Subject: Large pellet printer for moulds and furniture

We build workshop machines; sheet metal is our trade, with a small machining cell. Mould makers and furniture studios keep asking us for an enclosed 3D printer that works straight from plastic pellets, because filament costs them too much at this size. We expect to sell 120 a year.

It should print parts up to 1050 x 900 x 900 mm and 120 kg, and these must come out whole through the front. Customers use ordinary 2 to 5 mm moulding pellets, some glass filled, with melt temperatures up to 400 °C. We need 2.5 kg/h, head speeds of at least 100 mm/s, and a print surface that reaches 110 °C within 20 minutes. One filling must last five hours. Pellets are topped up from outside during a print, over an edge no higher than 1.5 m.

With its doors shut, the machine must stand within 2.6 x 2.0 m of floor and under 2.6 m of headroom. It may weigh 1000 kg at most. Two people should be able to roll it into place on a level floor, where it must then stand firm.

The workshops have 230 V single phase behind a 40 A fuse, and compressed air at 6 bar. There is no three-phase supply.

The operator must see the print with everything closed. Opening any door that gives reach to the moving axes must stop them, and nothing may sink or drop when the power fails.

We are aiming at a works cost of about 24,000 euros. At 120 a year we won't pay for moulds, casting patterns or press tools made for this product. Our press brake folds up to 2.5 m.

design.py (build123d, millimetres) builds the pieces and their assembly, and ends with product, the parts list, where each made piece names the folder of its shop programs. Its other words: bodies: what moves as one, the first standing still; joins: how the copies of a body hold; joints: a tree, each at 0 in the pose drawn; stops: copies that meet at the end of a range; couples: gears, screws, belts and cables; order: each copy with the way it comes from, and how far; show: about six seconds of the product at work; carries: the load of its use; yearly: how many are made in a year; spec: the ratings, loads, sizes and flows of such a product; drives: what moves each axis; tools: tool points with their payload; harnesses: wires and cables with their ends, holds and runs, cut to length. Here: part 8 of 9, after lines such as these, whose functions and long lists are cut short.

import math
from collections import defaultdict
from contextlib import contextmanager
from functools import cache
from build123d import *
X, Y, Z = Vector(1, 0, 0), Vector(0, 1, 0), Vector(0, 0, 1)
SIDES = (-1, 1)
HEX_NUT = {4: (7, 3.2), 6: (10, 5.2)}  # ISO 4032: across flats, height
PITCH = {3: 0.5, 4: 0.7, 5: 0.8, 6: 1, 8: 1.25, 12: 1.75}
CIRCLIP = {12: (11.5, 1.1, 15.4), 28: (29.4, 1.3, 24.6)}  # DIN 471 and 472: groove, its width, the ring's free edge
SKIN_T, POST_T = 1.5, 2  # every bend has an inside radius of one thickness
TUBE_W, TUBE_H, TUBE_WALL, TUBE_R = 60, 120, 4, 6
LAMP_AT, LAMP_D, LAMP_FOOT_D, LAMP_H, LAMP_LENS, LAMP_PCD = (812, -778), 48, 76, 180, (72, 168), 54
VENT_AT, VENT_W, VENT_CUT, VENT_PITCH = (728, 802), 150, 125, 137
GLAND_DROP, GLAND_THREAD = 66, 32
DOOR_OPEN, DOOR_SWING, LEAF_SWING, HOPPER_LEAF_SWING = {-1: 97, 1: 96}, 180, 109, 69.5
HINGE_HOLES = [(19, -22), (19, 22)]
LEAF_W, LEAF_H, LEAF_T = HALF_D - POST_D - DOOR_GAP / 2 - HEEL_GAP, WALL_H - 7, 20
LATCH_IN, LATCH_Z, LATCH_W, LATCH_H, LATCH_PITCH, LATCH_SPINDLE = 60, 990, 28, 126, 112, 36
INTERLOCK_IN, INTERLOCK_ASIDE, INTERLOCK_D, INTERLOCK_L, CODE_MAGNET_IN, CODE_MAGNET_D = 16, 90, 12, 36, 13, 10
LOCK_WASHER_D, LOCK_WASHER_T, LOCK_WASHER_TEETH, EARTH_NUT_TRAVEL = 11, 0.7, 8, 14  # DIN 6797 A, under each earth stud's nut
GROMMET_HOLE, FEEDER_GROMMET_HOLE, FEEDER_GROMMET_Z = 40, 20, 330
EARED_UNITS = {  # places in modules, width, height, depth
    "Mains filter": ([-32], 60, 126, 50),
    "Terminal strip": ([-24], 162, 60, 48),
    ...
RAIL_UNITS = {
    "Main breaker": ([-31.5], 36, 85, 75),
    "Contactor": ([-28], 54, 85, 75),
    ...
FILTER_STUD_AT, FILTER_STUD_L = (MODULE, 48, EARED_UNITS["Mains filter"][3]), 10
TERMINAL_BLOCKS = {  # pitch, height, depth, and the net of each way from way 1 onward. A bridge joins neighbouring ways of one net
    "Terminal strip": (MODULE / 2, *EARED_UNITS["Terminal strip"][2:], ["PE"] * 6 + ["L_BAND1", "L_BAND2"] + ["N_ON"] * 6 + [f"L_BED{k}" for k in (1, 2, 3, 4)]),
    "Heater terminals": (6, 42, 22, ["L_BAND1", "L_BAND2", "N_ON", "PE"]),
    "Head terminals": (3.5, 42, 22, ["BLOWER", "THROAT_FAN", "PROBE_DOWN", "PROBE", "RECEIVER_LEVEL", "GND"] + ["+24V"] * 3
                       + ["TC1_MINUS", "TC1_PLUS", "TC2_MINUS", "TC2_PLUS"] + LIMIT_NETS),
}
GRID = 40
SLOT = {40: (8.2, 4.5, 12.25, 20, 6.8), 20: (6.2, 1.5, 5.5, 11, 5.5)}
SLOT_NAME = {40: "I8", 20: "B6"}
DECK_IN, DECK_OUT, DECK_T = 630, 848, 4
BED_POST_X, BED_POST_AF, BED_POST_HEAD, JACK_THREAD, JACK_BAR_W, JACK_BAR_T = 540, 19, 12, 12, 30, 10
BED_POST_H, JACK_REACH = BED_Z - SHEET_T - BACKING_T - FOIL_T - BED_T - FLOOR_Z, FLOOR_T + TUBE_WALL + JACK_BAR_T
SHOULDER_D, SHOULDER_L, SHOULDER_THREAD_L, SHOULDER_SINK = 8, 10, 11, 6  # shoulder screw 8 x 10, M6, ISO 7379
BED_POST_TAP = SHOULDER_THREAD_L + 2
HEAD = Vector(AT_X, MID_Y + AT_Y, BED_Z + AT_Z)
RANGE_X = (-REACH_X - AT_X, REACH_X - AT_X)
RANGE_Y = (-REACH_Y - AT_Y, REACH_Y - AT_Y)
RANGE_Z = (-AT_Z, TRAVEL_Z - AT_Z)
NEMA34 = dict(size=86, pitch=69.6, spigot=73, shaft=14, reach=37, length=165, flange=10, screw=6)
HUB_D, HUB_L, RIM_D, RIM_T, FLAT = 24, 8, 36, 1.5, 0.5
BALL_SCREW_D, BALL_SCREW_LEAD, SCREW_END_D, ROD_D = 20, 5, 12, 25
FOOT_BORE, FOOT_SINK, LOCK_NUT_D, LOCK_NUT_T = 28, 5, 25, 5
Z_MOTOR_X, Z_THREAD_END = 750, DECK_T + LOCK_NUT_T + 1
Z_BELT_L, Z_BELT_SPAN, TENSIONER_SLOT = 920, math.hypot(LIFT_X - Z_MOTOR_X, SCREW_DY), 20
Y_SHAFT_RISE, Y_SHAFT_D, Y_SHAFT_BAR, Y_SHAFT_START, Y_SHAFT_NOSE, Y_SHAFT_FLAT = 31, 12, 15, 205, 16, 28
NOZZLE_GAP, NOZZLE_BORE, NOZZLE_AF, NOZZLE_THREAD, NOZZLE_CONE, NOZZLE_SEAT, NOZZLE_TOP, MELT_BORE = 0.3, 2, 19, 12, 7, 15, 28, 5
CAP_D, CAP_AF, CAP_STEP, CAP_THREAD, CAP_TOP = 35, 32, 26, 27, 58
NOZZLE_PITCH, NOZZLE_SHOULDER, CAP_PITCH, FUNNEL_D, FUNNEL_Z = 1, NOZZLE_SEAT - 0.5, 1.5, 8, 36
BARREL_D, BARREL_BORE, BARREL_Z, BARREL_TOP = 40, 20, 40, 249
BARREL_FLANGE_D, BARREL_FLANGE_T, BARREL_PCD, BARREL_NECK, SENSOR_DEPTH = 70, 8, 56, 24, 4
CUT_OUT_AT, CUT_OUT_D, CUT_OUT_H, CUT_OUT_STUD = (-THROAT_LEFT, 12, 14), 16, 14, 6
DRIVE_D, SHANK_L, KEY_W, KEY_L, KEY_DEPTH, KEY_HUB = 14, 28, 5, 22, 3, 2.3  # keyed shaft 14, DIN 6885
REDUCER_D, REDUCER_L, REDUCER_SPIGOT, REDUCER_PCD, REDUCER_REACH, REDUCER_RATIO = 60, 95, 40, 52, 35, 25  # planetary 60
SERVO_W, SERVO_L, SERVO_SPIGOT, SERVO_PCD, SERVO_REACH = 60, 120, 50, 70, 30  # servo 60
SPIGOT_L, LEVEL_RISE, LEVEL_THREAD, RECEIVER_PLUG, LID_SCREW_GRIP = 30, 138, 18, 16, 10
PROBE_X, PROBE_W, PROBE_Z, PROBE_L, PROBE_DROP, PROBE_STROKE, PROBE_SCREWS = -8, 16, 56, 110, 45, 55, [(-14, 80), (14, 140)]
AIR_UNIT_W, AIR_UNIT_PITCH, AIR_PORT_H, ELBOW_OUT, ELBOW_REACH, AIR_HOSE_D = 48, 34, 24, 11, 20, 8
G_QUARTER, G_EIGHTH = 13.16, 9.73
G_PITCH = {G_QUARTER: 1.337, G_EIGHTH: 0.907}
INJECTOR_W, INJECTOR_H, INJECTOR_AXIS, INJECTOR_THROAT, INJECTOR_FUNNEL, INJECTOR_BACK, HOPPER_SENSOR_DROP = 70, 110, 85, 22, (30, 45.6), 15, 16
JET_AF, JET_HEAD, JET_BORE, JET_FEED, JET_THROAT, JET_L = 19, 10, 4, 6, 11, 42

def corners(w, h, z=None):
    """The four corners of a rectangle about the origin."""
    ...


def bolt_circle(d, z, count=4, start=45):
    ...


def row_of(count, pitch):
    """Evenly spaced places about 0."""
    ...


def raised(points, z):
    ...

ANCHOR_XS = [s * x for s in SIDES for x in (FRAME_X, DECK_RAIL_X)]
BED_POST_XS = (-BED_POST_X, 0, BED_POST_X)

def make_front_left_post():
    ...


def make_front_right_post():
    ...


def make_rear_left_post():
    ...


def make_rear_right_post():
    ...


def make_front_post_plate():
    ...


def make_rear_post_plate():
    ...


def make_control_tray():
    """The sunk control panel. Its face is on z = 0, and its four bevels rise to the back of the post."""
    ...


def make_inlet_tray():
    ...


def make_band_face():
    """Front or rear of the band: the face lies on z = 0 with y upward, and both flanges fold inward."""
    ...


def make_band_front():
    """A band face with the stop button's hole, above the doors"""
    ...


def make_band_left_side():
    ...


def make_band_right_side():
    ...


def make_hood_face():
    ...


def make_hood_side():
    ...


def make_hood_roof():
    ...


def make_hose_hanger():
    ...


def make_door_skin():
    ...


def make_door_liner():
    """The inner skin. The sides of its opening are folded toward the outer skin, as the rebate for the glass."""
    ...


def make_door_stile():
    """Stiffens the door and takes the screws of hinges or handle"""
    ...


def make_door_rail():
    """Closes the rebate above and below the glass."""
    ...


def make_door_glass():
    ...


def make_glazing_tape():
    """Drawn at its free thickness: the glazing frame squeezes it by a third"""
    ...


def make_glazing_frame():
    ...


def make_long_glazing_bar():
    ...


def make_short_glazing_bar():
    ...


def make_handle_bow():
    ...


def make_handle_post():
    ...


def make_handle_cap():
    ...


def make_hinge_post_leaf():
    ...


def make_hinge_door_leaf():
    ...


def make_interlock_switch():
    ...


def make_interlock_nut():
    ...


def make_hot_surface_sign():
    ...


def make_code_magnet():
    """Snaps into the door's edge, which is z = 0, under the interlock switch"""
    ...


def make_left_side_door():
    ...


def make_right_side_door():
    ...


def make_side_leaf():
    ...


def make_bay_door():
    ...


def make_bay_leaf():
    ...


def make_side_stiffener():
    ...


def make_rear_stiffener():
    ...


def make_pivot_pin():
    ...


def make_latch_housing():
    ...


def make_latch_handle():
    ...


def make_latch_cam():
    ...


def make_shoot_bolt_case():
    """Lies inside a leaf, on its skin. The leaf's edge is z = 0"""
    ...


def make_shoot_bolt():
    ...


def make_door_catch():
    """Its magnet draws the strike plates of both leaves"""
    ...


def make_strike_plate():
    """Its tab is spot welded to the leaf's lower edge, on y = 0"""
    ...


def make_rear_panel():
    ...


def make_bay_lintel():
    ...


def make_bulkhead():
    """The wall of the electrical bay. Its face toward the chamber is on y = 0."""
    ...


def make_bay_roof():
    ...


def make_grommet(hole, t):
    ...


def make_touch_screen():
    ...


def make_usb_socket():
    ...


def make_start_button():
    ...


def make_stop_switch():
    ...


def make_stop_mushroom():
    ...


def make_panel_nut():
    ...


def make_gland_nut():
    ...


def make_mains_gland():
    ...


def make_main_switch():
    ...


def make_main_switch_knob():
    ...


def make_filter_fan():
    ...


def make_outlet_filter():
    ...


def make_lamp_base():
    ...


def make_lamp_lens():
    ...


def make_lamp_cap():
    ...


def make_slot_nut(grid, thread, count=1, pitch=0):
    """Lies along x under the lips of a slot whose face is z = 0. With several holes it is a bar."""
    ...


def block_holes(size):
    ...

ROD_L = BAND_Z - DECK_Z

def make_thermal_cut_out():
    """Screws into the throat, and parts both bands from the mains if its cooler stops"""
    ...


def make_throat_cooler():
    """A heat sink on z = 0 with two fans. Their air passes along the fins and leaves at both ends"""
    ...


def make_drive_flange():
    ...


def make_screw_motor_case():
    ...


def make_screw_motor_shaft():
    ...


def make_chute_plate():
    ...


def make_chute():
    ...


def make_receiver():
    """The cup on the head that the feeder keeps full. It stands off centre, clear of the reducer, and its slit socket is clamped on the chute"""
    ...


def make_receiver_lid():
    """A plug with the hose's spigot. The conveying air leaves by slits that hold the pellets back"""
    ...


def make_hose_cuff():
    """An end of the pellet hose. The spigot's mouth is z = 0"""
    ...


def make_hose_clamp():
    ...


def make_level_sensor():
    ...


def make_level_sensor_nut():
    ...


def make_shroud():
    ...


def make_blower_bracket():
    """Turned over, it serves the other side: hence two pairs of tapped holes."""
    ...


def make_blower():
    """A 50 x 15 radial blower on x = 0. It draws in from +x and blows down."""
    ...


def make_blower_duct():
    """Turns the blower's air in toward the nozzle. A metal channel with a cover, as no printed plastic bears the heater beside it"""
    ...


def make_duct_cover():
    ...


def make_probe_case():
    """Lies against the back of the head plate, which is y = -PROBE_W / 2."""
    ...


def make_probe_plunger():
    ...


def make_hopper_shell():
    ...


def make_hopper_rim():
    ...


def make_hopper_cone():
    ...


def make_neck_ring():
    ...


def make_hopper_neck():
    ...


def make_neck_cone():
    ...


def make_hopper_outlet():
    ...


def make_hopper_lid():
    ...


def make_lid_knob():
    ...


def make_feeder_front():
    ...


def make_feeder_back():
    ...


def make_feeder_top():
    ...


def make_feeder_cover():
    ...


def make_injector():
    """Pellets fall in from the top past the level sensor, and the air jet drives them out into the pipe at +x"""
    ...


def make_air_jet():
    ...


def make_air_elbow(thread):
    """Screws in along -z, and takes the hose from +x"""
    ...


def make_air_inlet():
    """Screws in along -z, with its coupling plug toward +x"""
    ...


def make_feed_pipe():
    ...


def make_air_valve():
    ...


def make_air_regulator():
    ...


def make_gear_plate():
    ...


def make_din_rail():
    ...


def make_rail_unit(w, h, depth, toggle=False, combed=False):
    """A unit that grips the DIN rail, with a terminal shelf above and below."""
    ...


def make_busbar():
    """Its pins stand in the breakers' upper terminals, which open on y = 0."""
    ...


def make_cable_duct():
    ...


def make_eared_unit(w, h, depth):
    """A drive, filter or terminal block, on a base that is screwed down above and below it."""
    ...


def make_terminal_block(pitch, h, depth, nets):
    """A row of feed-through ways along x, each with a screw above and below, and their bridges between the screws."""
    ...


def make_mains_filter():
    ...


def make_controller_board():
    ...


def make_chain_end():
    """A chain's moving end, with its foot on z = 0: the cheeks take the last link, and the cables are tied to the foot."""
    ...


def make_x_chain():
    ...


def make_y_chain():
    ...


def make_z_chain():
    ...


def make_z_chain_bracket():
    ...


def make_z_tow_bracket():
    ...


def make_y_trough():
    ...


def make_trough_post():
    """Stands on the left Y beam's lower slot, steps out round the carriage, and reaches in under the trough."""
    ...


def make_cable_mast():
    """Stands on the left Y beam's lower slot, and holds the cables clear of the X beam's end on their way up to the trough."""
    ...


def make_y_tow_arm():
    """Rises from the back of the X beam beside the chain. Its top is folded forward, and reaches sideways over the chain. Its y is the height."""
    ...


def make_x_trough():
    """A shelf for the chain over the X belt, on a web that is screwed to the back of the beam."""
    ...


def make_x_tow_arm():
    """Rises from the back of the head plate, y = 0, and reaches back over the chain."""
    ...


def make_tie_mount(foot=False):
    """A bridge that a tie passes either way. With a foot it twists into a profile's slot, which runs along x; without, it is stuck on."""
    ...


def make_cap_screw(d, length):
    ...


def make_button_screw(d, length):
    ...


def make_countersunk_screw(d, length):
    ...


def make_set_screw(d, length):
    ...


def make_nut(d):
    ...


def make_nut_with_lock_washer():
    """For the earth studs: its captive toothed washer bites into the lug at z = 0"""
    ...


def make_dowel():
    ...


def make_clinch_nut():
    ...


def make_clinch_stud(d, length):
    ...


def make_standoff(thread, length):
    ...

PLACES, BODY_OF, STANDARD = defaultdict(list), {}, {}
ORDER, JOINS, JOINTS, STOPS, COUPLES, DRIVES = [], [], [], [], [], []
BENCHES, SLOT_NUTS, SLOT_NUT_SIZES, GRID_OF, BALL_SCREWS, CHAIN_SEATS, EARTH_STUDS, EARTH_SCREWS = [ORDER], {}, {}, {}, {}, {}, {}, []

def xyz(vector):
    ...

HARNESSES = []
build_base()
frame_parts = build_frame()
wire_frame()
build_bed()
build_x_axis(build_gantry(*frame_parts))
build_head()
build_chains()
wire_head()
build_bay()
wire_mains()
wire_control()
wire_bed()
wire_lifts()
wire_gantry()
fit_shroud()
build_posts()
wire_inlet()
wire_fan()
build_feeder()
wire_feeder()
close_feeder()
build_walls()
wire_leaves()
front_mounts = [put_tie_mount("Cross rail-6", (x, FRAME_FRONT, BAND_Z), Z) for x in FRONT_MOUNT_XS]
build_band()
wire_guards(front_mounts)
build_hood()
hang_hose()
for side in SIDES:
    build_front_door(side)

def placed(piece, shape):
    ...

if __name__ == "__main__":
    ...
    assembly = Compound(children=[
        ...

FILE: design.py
        *placed("Drive flange", make_drive_flange()),  # Drive flange
        *placed("Screw motor case", make_screw_motor_case()),  # Screw motor case
        *placed("Screw motor shaft", make_screw_motor_shaft()),  # Screw motor shaft
        *placed("Chute plate", make_chute_plate()),  # Chute plate
        *placed("Chute", make_chute()),  # Chute
        *placed("Receiver", make_receiver()),  # Receiver
        *placed("Level sensor", make_level_sensor()),  # Level sensor
        *placed("Level sensor nut", make_level_sensor_nut()),  # Level sensor nut
        *placed("Receiver lid", make_receiver_lid()),  # Receiver lid
        *placed("Hose cuff", make_hose_cuff()),  # Hose cuff
        *placed("Hose clamp", make_hose_clamp()),  # Hose clamp
        *placed("Throat cooler", make_throat_cooler()),  # Throat cooler
        *placed("Blower bracket", make_blower_bracket()),  # Blower bracket
        *placed("Blower", make_blower()),  # Blower
        *placed("Blower duct", make_blower_duct()),  # Blower duct
        *placed("Duct cover", make_duct_cover()),  # Duct cover
        *placed("Probe case", make_probe_case()),  # Probe case
        *placed("Probe plunger", make_probe_plunger()),  # Probe plunger
        *placed("Thermal cut-out", make_thermal_cut_out()),  # Thermal cut-out
        *placed("Heater terminals", make_terminal_block(*TERMINAL_BLOCKS["Heater terminals"])),  # Heater terminals
        *placed("Head terminals", make_terminal_block(*TERMINAL_BLOCKS["Head terminals"])),  # Head terminals
        *placed("Z chain bracket", make_z_chain_bracket()),  # Z chain bracket
        *placed("Z tow bracket", make_z_tow_bracket()),  # Z tow bracket
        *placed("Z chain", make_z_chain()),  # Z chain
        *placed("Chain end", make_chain_end()),  # Chain end
        *placed("Y trough", make_y_trough()),  # Y trough
        *placed("Trough post", make_trough_post()),  # Trough post
        *placed("Cable mast", make_cable_mast()),  # Cable mast
        *placed("Y tow arm", make_y_tow_arm()),  # Y tow arm
        *placed("Y chain", make_y_chain()),  # Y chain
        *placed("X trough", make_x_trough()),  # X trough
        *placed("X tow arm", make_x_tow_arm()),  # X tow arm
        *placed("X chain", make_x_chain()),  # X chain
        *placed("Bulkhead", make_bulkhead()),  # Bulkhead
        *placed("Bay roof", make_bay_roof()),  # Bay roof
        *placed("Grommet", make_grommet(GROMMET_HOLE, SKIN_T)),  # Grommet
        *placed("Gear plate", make_gear_plate()),  # Gear plate
        *placed("DIN rail", make_din_rail()),  # DIN rail
        *placed("Main breaker", make_rail_unit(*RAIL_UNITS["Main breaker"][1:], toggle=True)),  # Main breaker
        *placed("Contactor", make_rail_unit(*RAIL_UNITS["Contactor"][1:])),  # Contactor
        *placed("Circuit breaker", make_rail_unit(*RAIL_UNITS["Circuit breaker"][1:], toggle=True, combed=True)),  # Circuit breaker
        *placed("Heater relay", make_rail_unit(*RAIL_UNITS["Heater relay"][1:])),  # Heater relay
        *placed("Drive supply", make_rail_unit(*RAIL_UNITS["Drive supply"][1:])),  # Drive supply
        *placed("Control supply", make_rail_unit(*RAIL_UNITS["Control supply"][1:])),  # Control supply
        *placed("Safety relay", make_rail_unit(*RAIL_UNITS["Safety relay"][1:])),  # Safety relay
        *placed("Busbar", make_busbar()),  # Busbar
        *placed("Cable duct", make_cable_duct()),  # Cable duct
        *placed("Mains filter", make_mains_filter()),  # Mains filter
        *placed("Terminal strip", make_terminal_block(*TERMINAL_BLOCKS["Terminal strip"])),  # Terminal strip
        *placed("Stepper drive", make_eared_unit(*EARED_UNITS["Stepper drive"][1:])),  # Stepper drive
        *placed("Servo drive", make_eared_unit(*EARED_UNITS["Servo drive"][1:])),  # Servo drive
        *placed("Temperature limiter", make_eared_unit(*EARED_UNITS["Temperature limiter"][1:])),  # Temperature limiter
        *placed("Nut with lock washer", make_nut_with_lock_washer()),  # Nut with lock washer
        *placed("Controller board", make_controller_board()),  # Controller board
        *placed("Feed pipe", make_feed_pipe()),  # Feed pipe
        *placed("Slot tie mount", make_tie_mount(foot=True)),  # Slot tie mount
        *placed("Tie mount", make_tie_mount()),  # Tie mount
        *placed("Shroud", make_shroud()),  # Shroud
        *placed("Front left post", make_front_left_post()),  # Front left post
        *placed("Front post plate", make_front_post_plate()),  # Front post plate
        *placed("Rear left post", make_rear_left_post()),  # Rear left post
        *placed("Rear post plate", make_rear_post_plate()),  # Rear post plate
        *placed("Feeder grommet", make_grommet(FEEDER_GROMMET_HOLE, POST_T)),  # Feeder grommet
        *placed("Outlet filter", make_outlet_filter()),  # Outlet filter
        *placed("Front right post", make_front_right_post()),  # Front right post
        *placed("Control tray", make_control_tray()),  # Control tray
        *placed("Touch screen", make_touch_screen()),  # Touch screen
        *placed("USB socket", make_usb_socket()),  # USB socket
        *placed("Start button", make_start_button()),  # Start button
        *placed("Stop switch", make_stop_switch()),  # Stop switch
        *placed("Stop mushroom", make_stop_mushroom()),  # Stop mushroom
        *placed("Panel nut", make_panel_nut()),  # Panel nut
        *placed("Rear right post", make_rear_right_post()),  # Rear right post
        *placed("Inlet tray", make_inlet_tray()),  # Inlet tray
        *placed("Mains gland", make_mains_gland()),  # Mains gland
        *placed("Gland nut", make_gland_nut()),  # Gland nut
        *placed("Main switch", make_main_switch()),  # Main switch
        *placed("Main switch knob", make_main_switch_knob()),  # Main switch knob
        *placed("Filter fan", make_filter_fan()),  # Filter fan
        *placed("Feeder top", make_feeder_top()),  # Feeder top
        *placed("Feeder front", make_feeder_front()),  # Feeder front
        *placed("Feeder back", make_feeder_back()),  # Feeder back
        *placed("Air valve", make_air_valve()),  # Air valve
        *placed("Air elbow", make_air_elbow(G_QUARTER)),  # Air elbow
        *placed("Air regulator", make_air_regulator()),  # Air regulator
        *placed("Air inlet", make_air_inlet()),  # Air inlet
        *placed("Injector", make_injector()),  # Injector
        *placed("Air jet", make_air_jet()),  # Air jet
        *placed("Jet elbow", make_air_elbow(G_EIGHTH)),  # Jet elbow
        *placed("Hopper outlet", make_hopper_outlet()),  # Hopper outlet
        *placed("Neck cone", make_neck_cone()),  # Neck cone
        *placed("Neck ring", make_neck_ring()),  # Neck ring
        *placed("Hopper neck", make_hopper_neck()),  # Hopper neck
        *placed("Hopper cone", make_hopper_cone()),  # Hopper cone
        *placed("Hopper shell", make_hopper_shell()),  # Hopper shell
        *placed("Hopper rim", make_hopper_rim()),  # Hopper rim
        *placed("Feeder cover", make_feeder_cover()),  # Feeder cover
        *placed("Hopper lid", make_hopper_lid()),  # Hopper lid
        *placed("Lid knob", make_lid_knob()),  # Lid knob
        *placed("Door catch", make_door_catch()),  # Door catch
        *placed("Side leaf", make_side_leaf()),  # Side leaf
        *placed("Pivot pin", make_pivot_pin()),  # Pivot pin
        *placed("Shoot bolt case", make_shoot_bolt_case()),  # Shoot bolt case
        *placed("Shoot bolt", make_shoot_bolt()),  # Shoot bolt
        *placed("Strike plate", make_strike_plate()),  # Strike plate
        *placed("Code magnet", make_code_magnet()),  # Code magnet
        *placed("Hot surface sign", make_hot_surface_sign()),  # Hot surface sign
        *placed("Side stiffener", make_side_stiffener()),  # Side stiffener
        *placed("Left side door", make_left_side_door()),  # Left side door
        *placed("Latch housing", make_latch_housing()),  # Latch housing
        *placed("Latch handle", make_latch_handle()),  # Latch handle
        *placed("Latch cam", make_latch_cam()),  # Latch cam
        *placed("Right side door", make_right_side_door()),  # Right side door
        *placed("Bay leaf", make_bay_leaf()),  # Bay leaf
        *placed("Bay door", make_bay_door()),  # Bay door
        *placed("Bay lintel", make_bay_lintel()),  # Bay lintel
        *placed("Rear panel", make_rear_panel()),  # Rear panel
        *placed("Rear stiffener", make_rear_stiffener()),  # Rear stiffener
        *placed("Band left side", make_band_left_side()),  # Band left side
        *placed("Band right side", make_band_right_side()),  # Band right side
        *placed("Band front", make_band_front()),  # Band front
        *placed("Band face", make_band_face()),  # Band face
        *placed("Interlock switch", make_interlock_switch()),  # Interlock switch
        *placed("Interlock nut", make_interlock_nut()),  # Interlock nut
        *placed("Lamp base", make_lamp_base()),  # Lamp base
        *placed("Lamp lens", make_lamp_lens()),  # Lamp lens
        *placed("Lamp cap", make_lamp_cap()),  # Lamp cap
        *placed("Hood roof", make_hood_roof()),  # Hood roof
        *placed("Hood face", make_hood_face()),  # Hood face
        *placed("Hood side", make_hood_side()),  # Hood side
        *placed("Hose hanger", make_hose_hanger()),  # Hose hanger
        *placed("Hinge post leaf", make_hinge_post_leaf()),  # Hinge post leaf
        *placed("Hinge door leaf", make_hinge_door_leaf()),  # Hinge door leaf
        *placed("Door skin", make_door_skin()),  # Door skin
        *placed("Long glazing bar", make_long_glazing_bar()),  # Long glazing bar
        *placed("Short glazing bar", make_short_glazing_bar()),  # Short glazing bar
        *placed("Door stile", make_door_stile()),  # Door stile
        *placed("Door rail", make_door_rail()),  # Door rail
        *placed("Door liner", make_door_liner()),  # Door liner
        *placed("Door glass", make_door_glass()),  # Door glass
        *placed("Glazing tape", make_glazing_tape()),  # Glazing tape
        *placed("Glazing frame", make_glazing_frame()),  # Glazing frame
        *placed("Handle bow", make_handle_bow()),  # Handle bow
        *placed("Handle post", make_handle_post()),  # Handle post
        *placed("Handle cap", make_handle_cap()),  # Handle cap
        *placed("Button screw M3x6", make_button_screw(3, 6)),  # Button screw M3x6
        *placed("Button screw M4x6", make_button_screw(4, 6)),  # Button screw M4x6
        *placed("Button screw M4x8", make_button_screw(4, 8)),  # Button screw M4x8
        *placed("Button screw M4x16", make_button_screw(4, 16)),  # Button screw M4x16
        *placed("Button screw M5x6", make_button_screw(5, 6)),  # Button screw M5x6
        *placed("Button screw M5x8", make_button_screw(5, 8)),  # Button screw M5x8
        *placed("Button screw M5x10", make_button_screw(5, 10)),  # Button screw M5x10
        *placed("Button screw M5x12", make_button_screw(5, 12)),  # Button screw M5x12
        *placed("Button screw M5x14", make_button_screw(5, 14)),  # Button screw M5x14
        *placed("Button screw M6x8", make_button_screw(6, 8)),  # Button screw M6x8
        *placed("Button screw M6x20", make_button_screw(6, 20)),  # Button screw M6x20
        *placed("Button screw M6x25", make_button_screw(6, 25)),  # Button screw M6x25
        *placed("Button screw M6x35", make_button_screw(6, 35)),  # Button screw M6x35
        *placed("Button screw M8x12", make_button_screw(8, 12)),  # Button screw M8x12
        *placed("Button screw M8x16", make_button_screw(8, 16)),  # Button screw M8x16
        *placed("Button screw M8x25", make_button_screw(8, 25)),  # Button screw M8x25
        *placed("Button screw M8x40", make_button_screw(8, 40)),  # Button screw M8x40
        *placed("Cap screw M3x20", make_cap_screw(3, 20)),  # Cap screw M3x20
        *placed("Cap screw M4x10", make_cap_screw(4, 10)),  # Cap screw M4x10
        *placed("Cap screw M4x12", make_cap_screw(4, 12)),  # Cap screw M4x12
        *placed("Cap screw M4x20", make_cap_screw(4, 20)),  # Cap screw M4x20
        *placed("Cap screw M4x25", make_cap_screw(4, 25)),  # Cap screw M4x25
        *placed("Cap screw M5x10", make_cap_screw(5, 10)),  # Cap screw M5x10
        *placed("Cap screw M5x12", make_cap_screw(5, 12)),  # Cap screw M5x12
        *placed("Cap screw M5x16", make_cap_screw(5, 16)),  # Cap screw M5x16
        *placed("Cap screw M5x20", make_cap_screw(5, 20)),  # Cap screw M5x20
        *placed("Cap screw M6x16", make_cap_screw(6, 16)),  # Cap screw M6x16
        *placed("Cap screw M6x20", make_cap_screw(6, 20)),  # Cap screw M6x20
        *placed("Cap screw M6x30", make_cap_screw(6, 30)),  # Cap screw M6x30
        *placed("Cap screw M6x70", make_cap_screw(6, 70)),  # Cap screw M6x70
        *placed("Cap screw M6x100", make_cap_screw(6, 100)),  # Cap screw M6x100
        *placed("Cap screw M8x16", make_cap_screw(8, 16)),  # Cap screw M8x16
        *placed("Cap screw M8x20", make_cap_screw(8, 20)),  # Cap screw M8x20
        *placed("Cap screw M8x25", make_cap_screw(8, 25)),  # Cap screw M8x25
        *placed("Cap screw M8x35", make_cap_screw(8, 35)),  # Cap screw M8x35
        *placed("Cap screw M8x40", make_cap_screw(8, 40)),  # Cap screw M8x40
        *placed("Clinch nut M5", make_clinch_nut()),  # Clinch nut M5
        *placed("Clinch stud M4x10", make_clinch_stud(4, 10)),  # Clinch stud M4x10
        *placed("Clinch stud M6x12", make_clinch_stud(6, 12)),  # Clinch stud M6x12
        *placed("Countersunk screw M4x8", make_countersunk_screw(4, 8)),  # Countersunk screw M4x8
        *placed("Countersunk screw M5x16", make_countersunk_screw(5, 16)),  # Countersunk screw M5x16
        *placed("Dowel 4x12", make_dowel()),  # Dowel 4x12
        *placed("Nut M4", make_nut(4)),  # Nut M4
        *placed("Set screw M4x6", make_set_screw(4, 6)),  # Set screw M4x6
        *placed("Set screw M6x8", make_set_screw(6, 8)),  # Set screw M6x8
        *placed("Slot bar B6 M5 2x20", make_slot_nut(20, 5, 2, 20)),  # Slot bar B6 M5 2x20
        *placed("Slot bar I8 M4 2x20", make_slot_nut(GRID, 4, 2, 20)),  # Slot bar I8 M4 2x20
        *placed("Slot bar I8 M4 10x120", make_slot_nut(GRID, 4, 10, 120)),  # Slot bar I8 M4 10x120
        *placed("Slot bar I8 M5 2x20", make_slot_nut(GRID, 5, 2, 20)),  # Slot bar I8 M5 2x20
        *placed("Slot bar I8 M5 2x28", make_slot_nut(GRID, 5, 2, 28)),  # Slot bar I8 M5 2x28
        *placed("Slot bar I8 M5 2x50", make_slot_nut(GRID, 5, 2, 50)),  # Slot bar I8 M5 2x50
        *placed("Slot bar I8 M5 3x560", make_slot_nut(GRID, 5, 3, 560)),  # Slot bar I8 M5 3x560
        *placed("Slot bar I8 M5 12x120", make_slot_nut(GRID, 5, 12, 120)),  # Slot bar I8 M5 12x120
        *placed("Slot bar I8 M8 2x20", make_slot_nut(GRID, 8, 2, 20)),  # Slot bar I8 M8 2x20
        *placed("Slot bar I8 M8 2x85", make_slot_nut(GRID, 8, 2, 85)),  # Slot bar I8 M8 2x85
        *placed("Slot bar I8 M8 2x165", make_slot_nut(GRID, 8, 2, 165)),  # Slot bar I8 M8 2x165
        *placed("Slot nut B6 M4", make_slot_nut(20, 4)),  # Slot nut B6 M4
        *placed("Slot nut B6 M5", make_slot_nut(20, 5)),  # Slot nut B6 M5
        *placed("Slot nut I8 M5", make_slot_nut(GRID, 5)),  # Slot nut I8 M5
        *placed("Slot nut I8 M8", make_slot_nut(GRID, 8)),  # Slot nut I8 M8
        *placed("Standoff M3x8", make_standoff(3, 8)),  # Standoff M3x8
        *placed("Standoff M5x10", make_standoff(5, 10)),  # Standoff M5x10
    ])

DARK, LIGHT, BLACK = "#3a3a3a paint", "#dededc paint", "#1c1c1d paint"
PROFILE = ("aluminium 6063-T6", "#222223 anodised")
MILLED = ("aluminium 6061-T6", "#222223 anodised")
POLISHED = ("stainless steel 304", "polished stainless steel")


def made(material, finish, *names, **more):
    return {name: {"folder": name.lower().replace(" ", "_"), "material": material, "finish": finish, **more} for name in names}


def bought(what, material, finish, grams, **more):
    return {"bought": what, "material": material, "finish": finish, "grams": grams, **more}


def threads(d, pitch, points, way, length, male=False):
    return [{"male": male, "d": d, "pitch": pitch, "from": xyz(q), "to": xyz(Vector(q) + way * length)} for q in points]


def pipe_thread(d, *how):
    return threads(d, G_PITCH[d], *how)


ORIGIN = [(0, 0, 0)]
CASTER = "levelling castor, wheel 63, 102 high, 500 kg, with wind-down foot"
HINGE = "butt hinge 70 x 56, zinc die cast, tapped M6 from behind"
LATCH = "quarter-turn swing-handle latch 126 x 28, with key lock"
SHOOT_BOLT = "weld-on shoot bolt 8, with ball detent"
STOP = "emergency stop switch 22 mm, latching, twist to reset, 2 NC"
LAMP = "LED signal lamp 24 V 3 W, 48 mm, three colours"
BALL_SCREW = "ball screw 20 x 5 with flanged nut, ends machined, with key seat"
X_MOTOR = "closed-loop stepper motor NEMA 23, 2 N m, 48 V 4.2 A, with planetary gearhead 60, 5:1, keyed shaft 14 for 450 N radial"
Y_MOTOR = "closed-loop stepper motor NEMA 23, 3 N m, 48 V 4.2 A, shaft at both ends"
Z_MOTOR = "closed-loop stepper motor NEMA 34, 8.5 N m, 48 V 6 A, with key and 24 V brake"
SERVO = "servo motor 60 frame, 230 V 400 W, 1.27 N m, 3000 rpm"
REDUCER = "planetary reducer 60, 25:1, 44 N m, with clamp hub"
Y_REDUCER = "planetary reducer 60, 5:1, 16 N m, with foot, keyed shafts 12 in and out"
PROBE = "touch probe on a miniature linear actuator 24 V 2 W, stroke 55"
TENSIONER = "toothed tensioner pulley HTD 5M, 20 teeth, for a belt of 9, on ball bearings and a tapped spindle"
CHAIN = "energy chain 30 x 30 inside, bend radius 75, with end brackets"
BEARING_NAMES = {"6001": "BEARING 6001", "6002": "BEARING 6002"}
THRUST_BEARING = "angular contact bearing 7204 B, 20 x 47 x 14"
SCREW_BEARING = "matched pair of sealed angular contact bearings 7002 AC, back to back, preloaded, 15 x 32 x 18"
PANEL_THREAD = threads(22, 1, ORIGIN, -Z, 12, True)
AIR_UNIT_THREADS = [thread for s in SIDES for thread in threads(4, 0.7, [(s * AIR_UNIT_PITCH / 2, 0, 0)], Z, 8) + pipe_thread(G_QUARTER, [(s * AIR_UNIT_W / 2, 0, AIR_PORT_H)], X * -s, 12.5)]

PIECES = {
    **made("mild steel S235", DARK, "Base front tube", "Base rear tube", "Base side tube", "Floor sheet", "Caster pad", "Door stile", "Door rail",
           "Long glazing bar", "Short glazing bar", "Side stiffener", "Rear stiffener"),
    **made("mild steel S235", DARK, "Base bearer", threads=threads(8, 1.25, [(x, 0, TUBE_H) for x in ANCHOR_XS], -Z, TUBE_WALL)),
    **made("steel DC01", DARK, "Band front", "Band face", "Band left side", "Band right side", "Hood face", "Hood side", "Hood roof", "Hose hanger", "Door skin", "Door liner", "Glazing frame"),
    **made("steel DC01", LIGHT, "Front left post", "Front right post", "Rear left post", "Rear right post", "Control tray", "Inlet tray", "Left side door", "Right side door",
           "Side leaf", "Bay door", "Bay leaf", "Rear panel", "Bay lintel", "Bulkhead", "Bay roof", "Feeder front", "Feeder back", "Feeder cover", "Strike plate"),
    **made("mild steel S235", LIGHT, "Front post plate", "Rear post plate", "Pivot pin", "Feeder top"),
    **made("mild steel S235", BLACK, "Deck", "Y idler plate"),
    **made("steel DC01", "#2c2c2d paint", "Shroud"),
    **made("galvanised steel DX51D", "zinc steel", "Gear plate"),
    **made(*PROFILE, "Frame post", "Cross rail", "Top side rail", "Floor rail", "Rear stud", "Middle side rail", "Lower side stud", "Upper side stud", "Y beam", "Tie beam", "X beam"),
    **made(*MILLED, "Lift block", "Top plate", "Y motor stand", "Y bearing stand", "Left Y carriage", "Right Y carriage", "Y belt grip", "Cheek", "X idler plate", "Head plate",
           "X belt grip", "Feed throat", "Thrust housing", "Drive flange"),
    **made(*POLISHED, "Handle bow", "Handle post", "Handle cap", "Hopper shell", "Hopper rim", "Hopper cone", "Neck ring", "Hopper neck", "Neck cone", "Hopper outlet", "Hopper lid",
           "Lid knob", "Feed pipe", "Chute", "Chute plate"),
    **made("brass C360", "brass", "Screw foot"),
    **made("brass C360", "brass", "Air jet", threads=pipe_thread(G_QUARTER, ORIGIN, -Z, 14, True) + pipe_thread(G_EIGHTH, [(0, 0, JET_HEAD)], -Z, 7)),
    **made("aluminium 6061-T6", "aluminium", "Injector", threads=pipe_thread(G_QUARTER, [(-INJECTOR_W / 2, 0, -INJECTOR_AXIS)], X, INJECTOR_W / 2 - INJECTOR_BACK)),
    **made("aluminium 5052-H32", "aluminium", "Blower bracket"),
    **made("aluminium tooling plate", "aluminium", "Bed plate"),
    **made("G10 laminate", "#f6f6f4 plastic", "Build sheet"),
    **made("ceramic fibre board", "#d8d4c8 felt", "Bed lagging"),

    **made("stainless steel 303", "stainless steel", "Bed post", threads=threads(JACK_THREAD, PITCH[JACK_THREAD], [(0, 0, -JACK_REACH)], Z, JACK_REACH + BED_POST_H - BED_POST_HEAD, True)
           + threads(6, 1, [(0, 0, BED_POST_H - SHOULDER_SINK)], -Z, BED_POST_TAP)),
    **made("steel C45", "blackened steel", "Y shaft", "Drive sleeve", "Centring ring"),
    **made("galvanised steel DX51D", "zinc steel", "Y flag", "Z flag"),
    **made("nitriding steel 31CrMoV9", "steel", "Extruder screw"),
    **made("nitriding steel 31CrMoV9", "blackened steel", "Barrel", threads=threads(CAP_THREAD, CAP_PITCH, [(0, 0, BARREL_Z)], Z, CAP_TOP - BARREL_Z)),
    **made("alloy steel 42CrMo4", "blackened steel", "Barrel cap", threads=threads(CAP_THREAD, CAP_PITCH, [(0, 0, BARREL_Z)], Z, CAP_TOP - BARREL_Z, True)
           + threads(NOZZLE_THREAD, NOZZLE_PITCH, [(0, 0, NOZZLE_SEAT)], Z, NOZZLE_TOP - NOZZLE_SEAT)),
    **made("tool steel H13", "blackened steel", "Nozzle", threads=threads(NOZZLE_THREAD, NOZZLE_PITCH, [(0, 0, NOZZLE_SEAT)], Z, NOZZLE_TOP - NOZZLE_SEAT, True)),
    **made("ceramic machinable", "#ecebe4 plastic", "Heat break"),
    **made("ASA", "#33353d plastic", "Receiver", "Receiver lid"),
    **made("aluminium 6061-T6", "#33353d paint", "Blower duct"),
    **made("aluminium 5052-H32", "#33353d paint", "Duct cover"),
    **made("rubber PU", "black rubber", "X buffer"),
    **made("FR4", "green plastic", "Controller board"),
    **made("steel DC01", BLACK, "Z chain bracket", "Y trough", "Trough post", "Y tow arm", "X trough", "X tow arm", "Cable mast"),
    **made("nitriding steel 31CrMoV9", "steel", "Feed liner"),
    **made("mild steel S235", DARK, "Bay bearer", threads=threads(8, 1.25, [(x, 0, TUBE_H) for x in (*ANCHOR_XS, *BED_POST_XS)], -Z, TUBE_WALL)),
    **made("mild steel S235", DARK, "Jack bar"),
    **made("galvanised steel DX51D", "zinc steel", "Sheet backing"),
    **made("steel DC01", BLACK, "Deck cover", "Z tow bracket"),
    "Caster plate": bought(CASTER, "steel", "zinc steel", 330),
    "Caster body": bought(CASTER, "aluminium", "#f0f0ee paint", 560),
    "Caster wheel": bought(CASTER, "PA6", "#303030 plastic", 130),
    "Caster foot": bought(CASTER, "steel", "#303030 plastic", 150),
    "Caster thumb wheel": bought(CASTER, "PA6", "#b01830 plastic", 30),
    "Door glass": bought("toughened glass pane 428 x 1164 x 4, grey tinted", "glass", "#0c0c0d tinted glass", 4980),
    "Glazing tape": bought("self-adhesive foam glazing tape 8 x 1.5", "foam", "black foam", 4),
    "Hinge post leaf": bought(HINGE, "zinc", "satin chrome", 110, threads=threads(6, 1, raised(HINGE_HOLES, 0), Z, 7.5)),
    "Hinge door leaf": bought(HINGE, "zinc", "satin chrome", 100, threads=threads(6, 1, [(-u, v, 0) for u, v in HINGE_HOLES], Z, 7.5)),
    "Door magnet": bought("pot magnet 25 x 7, countersunk for M5", "steel", "#505052 paint", 24),
    "Door seal": bought("self-adhesive foam sealing strip 10 x 10", "foam", "black foam", 8),
    "Interlock switch": bought("coded magnetic safety switch M12, 24 V, two channels", "PBT", "black plastic", 20, threads=threads(INTERLOCK_D, 1, ORIGIN, Z, INTERLOCK_L, True)),
    "Interlock nut": bought("sensor nut M12 x 1", "brass", "nickel", 4, threads=threads(INTERLOCK_D, 1, ORIGIN, Z, 4)),
    "Code magnet": bought("coded actuator magnet, snap-in for a 10 hole", "PA6", "black plastic", 3),
    "Hot surface sign": bought("self-adhesive warning sign, hot surface, ISO 7010 W017, side 100", "PVC", "#f2c200 plastic", 3),
    "Home sensor": bought("inductive proximity sensor, block 32 x 28 x 15, 24 V, range 4", "PBT", "black plastic", 30),
    "Door catch": bought("magnetic catch for a pair of doors, 2 x 40 N", "PA6", "black plastic", 60),
    "Latch housing": bought(LATCH, "zinc", "satin chrome", 150, threads=threads(4, 0.7, [(0, s * LATCH_PITCH / 2, 0) for s in SIDES], Z, 5.2)),
    "Latch handle": bought(LATCH, "zinc", "satin chrome", 70, threads=threads(5, 0.8, [(0, 0, -LEAF_T - 2.8)], Z, 12)),
    "Latch cam": bought("latch cam 76 long, for an 8 square", "steel", "zinc steel", 38),
    "Shoot bolt case": bought(SHOOT_BOLT, "steel", LIGHT, 130),
    "Shoot bolt": bought(SHOOT_BOLT, "steel", "zinc steel", 35),
    "Grommet": bought("open grommet for a 40 hole", "rubber", "#38383a rubber", 10),
    "Feeder grommet": bought("open grommet for a 20 hole", "rubber", "#38383a rubber", 4),
    "Touch screen": bought("touch screen 7 inch, 24 V 5 W", "glass", "#0c0c0e plastic", 330),
    "USB socket": bought("USB-A panel socket 22 mm", "PA6", "black plastic", 20, threads=PANEL_THREAD),
    "Start button": bought("lit push button switch 22 mm, 24 V, 2 NO", "stainless steel", "#58c8c8 plastic", 35, threads=PANEL_THREAD),
    "Stop switch": bought(STOP, "PA6", "#d8d8d8 plastic", 45, threads=PANEL_THREAD),
    "Stop mushroom": bought(STOP, "PA6", "#e01818 plastic", 15),
    "Panel nut": bought("panel nut M22 x 1", "brass", "nickel", 6, threads=threads(22, 1, ORIGIN, Z, 4)),
    "Mains gland": bought("cable gland M32 x 1.5 with bend guard", "PA6", "#303032 plastic", 60, threads=threads(GLAND_THREAD, 1.5, ORIGIN, -Z, 12, True)),
    "Gland nut": bought("gland lock nut M32 x 1.5", "PA6", "black plastic", 8, threads=threads(GLAND_THREAD, 1.5, ORIGIN, Z, 6)),
    "Main switch": bought("rotary main switch 2-pole 230 V 40 A, square shaft, for a notched 22 hole", "PA6", "black plastic", 190, threads=threads(22, 1, [(0, 0, -SKIN_T)], Z, 7.5, True)),
    "Main switch knob": bought("push-on lockable knob for a main switch", "PA6", "#d8d8d8 plastic", 12),
    "Filter fan": bought("filter fan 150 x 150, 24 V 6 W", "ABS", "#202022 plastic", 480, threads=threads(4, 0.7, corners(VENT_PITCH, VENT_PITCH, 0), Z, 7)),
    "Outlet filter": bought("outlet filter 150 x 150", "ABS", "#202022 plastic", 170, threads=threads(4, 0.7, corners(VENT_PITCH, VENT_PITCH, 0), Z, 7)),
    "Lamp base": bought(LAMP, "aluminium", "polished aluminium", 160, threads=threads(4, 0.7, bolt_circle(LAMP_PCD, 0, 3, 90), Z, 7)),
    "Lamp lens": bought(LAMP, "PC", "#55e8e8 plastic", 70),
    "Lamp cap": bought(LAMP, "aluminium", "polished aluminium", 30),
    "Gusset": bought("die-cast corner bracket 58 x 58 x 38, for slot 8", "aluminium", BLACK, 95),
    "Narrow gusset": bought("die-cast corner bracket 58 x 58 x 18, for slot 6", "aluminium", BLACK, 45),
    **{name: bought(f"slot nut {SLOT_NAME[grid]} M{d}" if count == 1 else f"slot nut bar {SLOT_NAME[grid]}, tapped M{d} {count} times at a pitch of {pitch}",
                    "steel", "zinc steel", round((10 if grid == GRID else 2) * (1 + (count - 1) * pitch / 16)),
                    threads=threads(d, PITCH[d], [(x, 0, -SLOT[grid][1]) for x in row_of(count, pitch)], -Z, SLOT[grid][2] - SLOT[grid][1] - 0.4))
       for name, (grid, d, count, pitch) in SLOT_NUT_SIZES.items()},
    "End fastener": bought("standard fastener for slot 8, with anti-twist tabs", "steel", "zinc steel", 12),
    "Jack nut": bought("thin hexagon nut M12, ISO 4035", "steel", "zinc steel", 8, threads=threads(JACK_THREAD, PITCH[JACK_THREAD], ORIGIN, Z, 6)),
    "Shoulder screw": bought("shoulder screw 8 x 10, M6, ISO 7379", "steel", "blackened steel", 11, threads=threads(6, 1, ORIGIN, -Z, SHOULDER_THREAD_L, True)),
    "Magnetic foil": bought("self-adhesive magnet foil 1.5, for 150 C, 6 kPa, cut to size", "rubber", "black rubber", 7100),
    "Heater mat": bought("silicone heater mat 590 x 500, 230 V 1400 W, with thermistor and thermal cut-out 150 C", "silicone", "#b5482a rubber", 850),
    "Ball screw": bought(BALL_SCREW, "steel", "#6c6e70 steel", 3100, threads=threads(15, 1, [(0, 0, -1)], -Z, Z_THREAD_END - 1, True)),
    "Ball nut": bought(BALL_SCREW, "steel", "steel", 330),
    "Lock nut": bought("self-locking slotted bearing nut M15 x 1, 25 x 9, with collar", "steel", "blackened steel", 14, threads=threads(15, 1, [(0, 0, -DECK_T)], -Z, LOCK_NUT_T)),
    "Screw key": bought("parallel key DIN 6885 A 4 x 4 x 20", "steel", "steel", 2.4),
    **{f"Circlip {size}": bought(f"circlip DIN {number} {size} x {CIRCLIP[size][1] - 0.1:.2g}", "spring steel", "blackened steel", grams, flexible=True)
       for number, size, grams in ((471, 12, 0.5), (472, 28, 1.8))},
    "Tensioner wheel": bought(TENSIONER, "aluminium", "aluminium", 22),
    **{f"{end} tensioner spindle": bought(TENSIONER, "steel", "steel", grams, threads=threads(8, 1.25, ORIGIN, Z, 14)) for end, grams in (("Front", 55), ("Rear", 28))},
    "Guide rod": bought("hardened and ground shaft 25 h6, chromed, ends tapped M8", "steel", "chrome", 5250, threads=threads(8, 1.25, [(0, 0, 0), (0, 0, ROD_L - 20)], Z, 20)),
    "Linear bush": bought("linear ball bush LM25 with square flange", "steel", "steel", 300),
    "Stop collar": bought("clamp collar 25 x 45 x 15 for 8 kN along the shaft, with its screw M6 12.9 and a buffer ring", "steel", "blackened steel", 120),
    "Z motor case": bought(Z_MOTOR, "steel", "#0a0a0a paint", 5000),
    "Z motor shaft": bought(Z_MOTOR, "steel", "steel", 240),
    "Y motor case": bought(Y_MOTOR, "steel", "#0a0a0a paint", 1550),
    "Y motor shaft": bought(Y_MOTOR, "steel", "steel", 60),
    "X motor case": bought(X_MOTOR, "steel", "#0a0a0a paint", 2050, threads=threads(5, 0.8, bolt_circle(REDUCER_PCD, 0), -Z, 12)),
    "X motor shaft": bought(X_MOTOR, "steel", "steel", 110),
    **{name: bought(f"timing pulley HTD 5M, 20 teeth, {what}, bore {d}", metal, metal, grams, threads=threads(4, 0.7, [(d / 2, 0, HUB_L / 2)], X, (HUB_D - d) / 2))
       for name, what, d, metal, grams in [("X pulley", "for a belt of 15, with keyway", DRIVE_D, "aluminium", 38), ("Y pulley", "for a belt of 15", Y_SHAFT_D, "aluminium", 45),
                                           ("Z motor pulley", "for two belts of 9, with keyway", NEMA34["shaft"], "steel", 130),
                                           ("Z screw pulley", "for a belt of 9, with keyway", SCREW_END_D, "steel", 85)]},
    "Idler wheel": bought("toothed idler pulley HTD 5M, 20 teeth, on ball bearings", "aluminium", "aluminium", 35),
    "Idler sleeve": bought("toothed idler pulley HTD 5M, 20 teeth, on ball bearings", "steel", "steel", 15),
    "X belt": bought("timing belt HTD 5M, 15 wide, steel cord, 2965 long", "rubber", "black rubber", 180),
    "Y belt": bought("timing belt HTD 5M, 15 wide, steel cord, 2442 long", "rubber", "black rubber", 150),
    "Z belt": bought(f"timing belt HTD {Z_BELT_L}-5M, 9 wide", "rubber", "black rubber", 32),
    "Y rail": bought("linear guide rail 15", "steel", "blackened steel", 1640),
    "Y block": bought("linear guide flange block 15", "steel", "blackened steel", 170, threads=threads(5, 0.8, block_holes(15), -Z, 8.5)),
    "X rail": bought("linear guide rail 20", "steel", "blackened steel", 3000),
    "X block": bought("linear guide square block 20", "steel", "blackened steel", 300, threads=threads(5, 0.8, block_holes(20), -Z, 8.5)),
    "Motor coupling": bought("clamp coupling 30 x 30 with its screws, bores 8 and 12, one keyway", "aluminium", "aluminium", 50),
    "Shaft coupling": bought("clamp coupling 30 x 30 with its screws, bores 12 and 12, one keyway", "aluminium", "aluminium", 48),
    "Y reducer case": bought(Y_REDUCER, "steel", "aluminium", 750),
    "Y reducer input": bought(Y_REDUCER, "steel", "steel", 120),
    "Y reducer output": bought(Y_REDUCER, "steel", "steel", 150),
    "Y buffer": bought("rubber buffer 20 x 20 with steel washer", "rubber", "black rubber", 8),
    "Light bar": bought("LED light bar 24 V 10 W, 1080 long, with fixing tabs", "aluminium", "#9a9a9a plastic", 130),
    **{f"Bearing {number} {ring} ring": {"bought": name} for number, name in BEARING_NAMES.items() for ring in ("inner", "outer")},
    "Bearing 7204 inner ring": bought(THRUST_BEARING, "steel", "steel", 40),
    "Bearing 7204 outer ring": bought(THRUST_BEARING, "steel", "steel", 70),
    "Bearing 7002 pair inner ring": bought(SCREW_BEARING, "steel", "steel", 24),
    "Bearing 7002 pair outer ring": bought(SCREW_BEARING, "steel", "steel", 40),
    "Band heater": bought("band heater 40 x 80, 230 V 400 W, with clamp screws", "stainless steel", "blackened steel", 260),
    "Thermal cut-out": bought("thermal cut-out 120 C, 2-pole 250 V 10 A, reset by hand, stud M4, with leads", "ceramic", "#e8e4d8 plastic", 12, threads=threads(4, 0.7, ORIGIN, -Z, CUT_OUT_STUD, True)),
    "Thermocouple": bought("duplex thermocouple type K, two insulated elements, screw-in M6", "stainless steel", "stainless steel", 15, threads=threads(6, 1, ORIGIN, -Z, SENSOR_DEPTH, True)),
    "Barrel wrap": bought("insulating jacket of mineral wool in glass cloth, laced with wire", "felt", "#c8c4b8 felt", 90),
    "Throat cooler": bought("heat sink 100 x 38 x 26 with two fans 40 x 15, 24 V 3.6 W, 0.45 K/W", "aluminium", BLACK, 160),
    "Blower": bought("radial blower fan 50 x 15, 24 V 3 W", "PBT", "#24262c plastic", 28),
    "Parallel key": bought("parallel key DIN 6885 A 5 x 5 x 22", "steel", "steel", 4),
    "Reducer case": bought(REDUCER, "steel", "aluminium", 800, threads=threads(5, 0.8, bolt_circle(REDUCER_PCD, 0) + bolt_circle(SERVO_PCD, REDUCER_L - 10), Z, 10)),
    "Reducer output": bought(REDUCER, "steel", "steel", 280),
    "Reducer input": bought(REDUCER, "steel", "steel", 120),
    "Screw motor case": bought(SERVO, "steel", "#0a0a0a paint", 1170),
    "Screw motor shaft": bought(SERVO, "steel", "steel", 180),
    "Level sensor": bought("capacitive level sensor M18, 24 V", "PBT", "black plastic", 40, threads=threads(18, 1, ORIGIN, -Z, 12, True)),
    "Nut with lock washer": bought("hexagon nut M6 with captive toothed lock washer", "steel", "zinc steel", 3, threads=threads(6, 1, ORIGIN, Z, LOCK_WASHER_T + HEX_NUT[6][1])),
    "Level sensor nut": bought("sensor nut M18 x 1", "PA6", "black plastic", 1.2, threads=threads(LEVEL_THREAD, 1, ORIGIN, Z, 4)),
    "Probe case": bought(PROBE, "aluminium", BLACK, 60),
    "Probe plunger": bought(PROBE, "PA6", "black plastic", 20),
    "Air valve": bought("solenoid valve 2/2 G1/4, 24 V 5 W", "aluminium", "aluminium", 220, threads=AIR_UNIT_THREADS),
    "Air regulator": bought("filter regulator G1/4 with gauge, 0 to 6 bar", "aluminium", "aluminium", 300, threads=AIR_UNIT_THREADS),
    "Air inlet": bought("elbow G1/4 with quick-coupling plug, bore 7.2", "brass", "nickel", 55, threads=pipe_thread(G_QUARTER, ORIGIN, -Z, 8, True)),
    "Air elbow": bought("push-in swivel elbow G1/4 for tube 8, with seal", "brass", "nickel", 22, threads=pipe_thread(G_QUARTER, ORIGIN, -Z, 7, True)),
    "Jet elbow": bought("push-in swivel elbow G1/8 for tube 8, with seal", "brass", "nickel", 17, threads=pipe_thread(G_EIGHTH, ORIGIN, -Z, 5, True)),
    "Hose cuff": bought("end cuff of the antistatic pellet hose, for a 28 spigot", "rubber PU", "#c8ccd0 rubber", 20),
    "Hose clamp": bought("worm-drive hose clamp 25 to 40, DIN 3017", "stainless steel", "stainless steel", 18),
    "DIN rail": bought("DIN rail 35 x 7.5, 1000 long", "steel", "zinc steel", 330),
    "Cable duct": bought("slotted cable duct 40 x 80 with lid", "PVC", "grey plastic", 520),
    "Stepper drive": bought("closed-loop stepper drive 48 V 6 A, with safe torque off", "aluminium", BLACK, 550),
    "Servo drive": bought("servo drive 230 V 400 W, with safe torque off", "PC", "black plastic", 900),
    "Mains filter": bought("mains filter 250 V 40 A, with earth stud M6", "steel", "zinc steel", 650, threads=threads(6, 1, [FILTER_STUD_AT], Z, FILTER_STUD_L, True)),
    **{name: bought(what, "PA6", "#c8c8c4 plastic", grams) for name, grams, what in [
        ("Terminal strip", 450, "terminal block 18-way 10 mm2, with a bridge over its six earth ways and one over its six neutral ways"),
        ("Head terminals", 55, "terminal block 17-way 1.5 mm2, with a bridge over three ways, and four type K pairs"),
        ("Heater terminals", 30, "terminal block 4-way 2.5 mm2, 500 V, with an earth way that is bonded to its base"),
        ("Temperature limiter", 300, "safety temperature limiter 230 V, EN 14597, two type K inputs, set up to 470 C, latching contact 8 A"),
        ("Main breaker", 240, "residual current and overcurrent breaker 2-pole C40 30 mA, on a DIN clip"),
        ("Contactor", 400, "contactor 40 A with mirror contact, coil 24 V, on a DIN clip"),
        ("Circuit breaker", 120, "circuit breaker 1-pole 10 A, on a DIN clip"),
        ("Busbar", 25, "insulated comb busbar 1-pole 6-way, 63 A"),
        ("Heater relay", 260, "solid-state relay 230 V 15 A with heat sink, on a DIN clip"),
        ("Drive supply", 1500, "power supply 230 V to 48 V 480 W, on a DIN clip"),
        ("Control supply", 600, "power supply 230 V to 24 V 120 W, on a DIN clip"),
        ("Safety relay", 330, "safety relay 24 V, two-channel inputs for stop and guards, two shut-down levels, monitored reset, on a DIN clip")]},
    **{f"{axis} chain": bought(CHAIN, "PA6", "black plastic", grams) for axis, grams in zip("XYZ", (430, 380, 400))},
    "Chain end": bought(CHAIN, "PA6", "black plastic", 12),
    "Tie mount": bought("self-adhesive cable tie mount 20 x 20", "PA6", "black plastic", 1.5),
    "Slot tie mount": bought("twist-in cable tie mount for slot 8", "PA6", "black plastic", 2),
    **{name: {"bought": kind} for name, kind in STANDARD.items()},
    "Cap screw M6x30": {"bought": STANDARD["Cap screw M6x30"], "material": "stainless steel", "finish": "stainless steel"},  # these cross the heat break
}

(X_LOW, X_HIGH), (Y_LOW, Y_HIGH) = RANGE_X, RANGE_Y

product = {
    "name": "Large-format pellet 3D printer",
    "yearly": 120,
    "pieces": PIECES,
    "bodies": {body: [copy for copy in BODY_OF if BODY_OF[copy] == body] for body in dict.fromkeys(BODY_OF.values())},
    "joins": JOINS,
    "joints": JOINTS,
    "stops": STOPS,
    "couples": COUPLES,
    "drives": DRIVES,
    "tools": [{"on": "Nozzle-1", "at": xyz(HEAD + Z * NOZZLE_GAP), "payload_kg": 1.5}],  # a full receiver, and the hose that hangs on the head
    "carries": [{"on": ["Build sheet-1"], "newtons": 1500}],
    # Supplies and loads, each with its harness:
    # Mains 230 V, 33.6 A with every load on, in 10 mm2 behind 40 A: gland, main switch and filter (Inlet); main breaker; breaker 7 for the control supply (Mains).
    # Behind the contactor (Mains): breakers 1 to 4 and a heater relay for each bed mat of 6.1 A (Bed heaters); breaker 5, the temperature limiter and two relays for
    # the band heaters of 1.8 A, through the cut-out on the throat (Gantry, Barrel heaters); breaker 6 for the drive supply, and for the servo drive of the screw motor (Gantry).
    # The limiter reads the second element of each zone's thermocouple. It is set 20 K over the polymer's temperature, and latches both bands off if a heater relay sticks.
    # 48 V 10 A from the drive supply (Drive power): the stepper drives of the X and Y motors (Gantry) and of both Z motors (Left lift, Right lift).
    # 24 V 5 A from the control supply, whose minus is earthed (Control): the controller board and the safety relay.
    # An open door (Guards and panel) takes the torque from X, Y and Z (Safe torque off), and +24V_SAFE from the Z brakes and the air valve. Heaters, encoders and the
    # enclosed screw stay on. The stop button also takes the screw's torque and drops the contactor. Only the start button resets either.
    # On the board's sockets: drive signals and heater relays (Control); Z brakes and lower limits (Left lift, Right lift); X and Y home sensors and light bars (Gantry);
    # probe, throat fans, blowers, receiver level and thermocouples (Gantry, Head fans and sensors, Barrel sensors); bed thermistors (Bed sensors);
    # air valve and hopper level (Feeder); filter fan (Bay fan); Z home sensors, lamp, screen and start button (Guards and panel).
    # Earth, from the strip's bridged ways: base and inlet post (Inlet); filter, gear plate, supplies and servo drive (Mains); bed plate (Bed heaters);
    # tie beam, both troughs and head (Gantry); and from the base, the frame and the six leaves (Earth strap).
    # Shop air 6 bar: regulator, valve and jet (Air to valve, Air to jet); with the pellets through injector and feed pipe to the receiver (Pellet hose).
    "harnesses": [harness.listed() for harness in HARNESSES],
    "order": ORDER,
    "show": [
        {"move": {"probe": PROBE_STROKE}, "seconds": 0.4},
        {"move": {"x axis": X_LOW + 100, "y axis": Y_LOW + 100, "z axis": RANGE_Z[0] + 1}, "seconds": 1.6},
        {"move": {"x axis": X_HIGH - 100, "screw": 720}, "seconds": 1, "steady": True},
        {"move": {"y axis": Y_HIGH - 100, "screw": 1440}, "seconds": 0.8, "steady": True},
        {"move": {"x axis": X_LOW + 100, "screw": 2160}, "seconds": 1, "steady": True},
        {"move": {"y axis": Y_LOW + 100, "screw": 2880}, "seconds": 0.8, "steady": True},
        {"move": {"x axis": 0, "y axis": 0, "z axis": 0}, "seconds": 1.4},
        {"move": {"left door": -DOOR_OPEN[-1], "right door": -DOOR_OPEN[1]}, "seconds": 1.2},
    ],
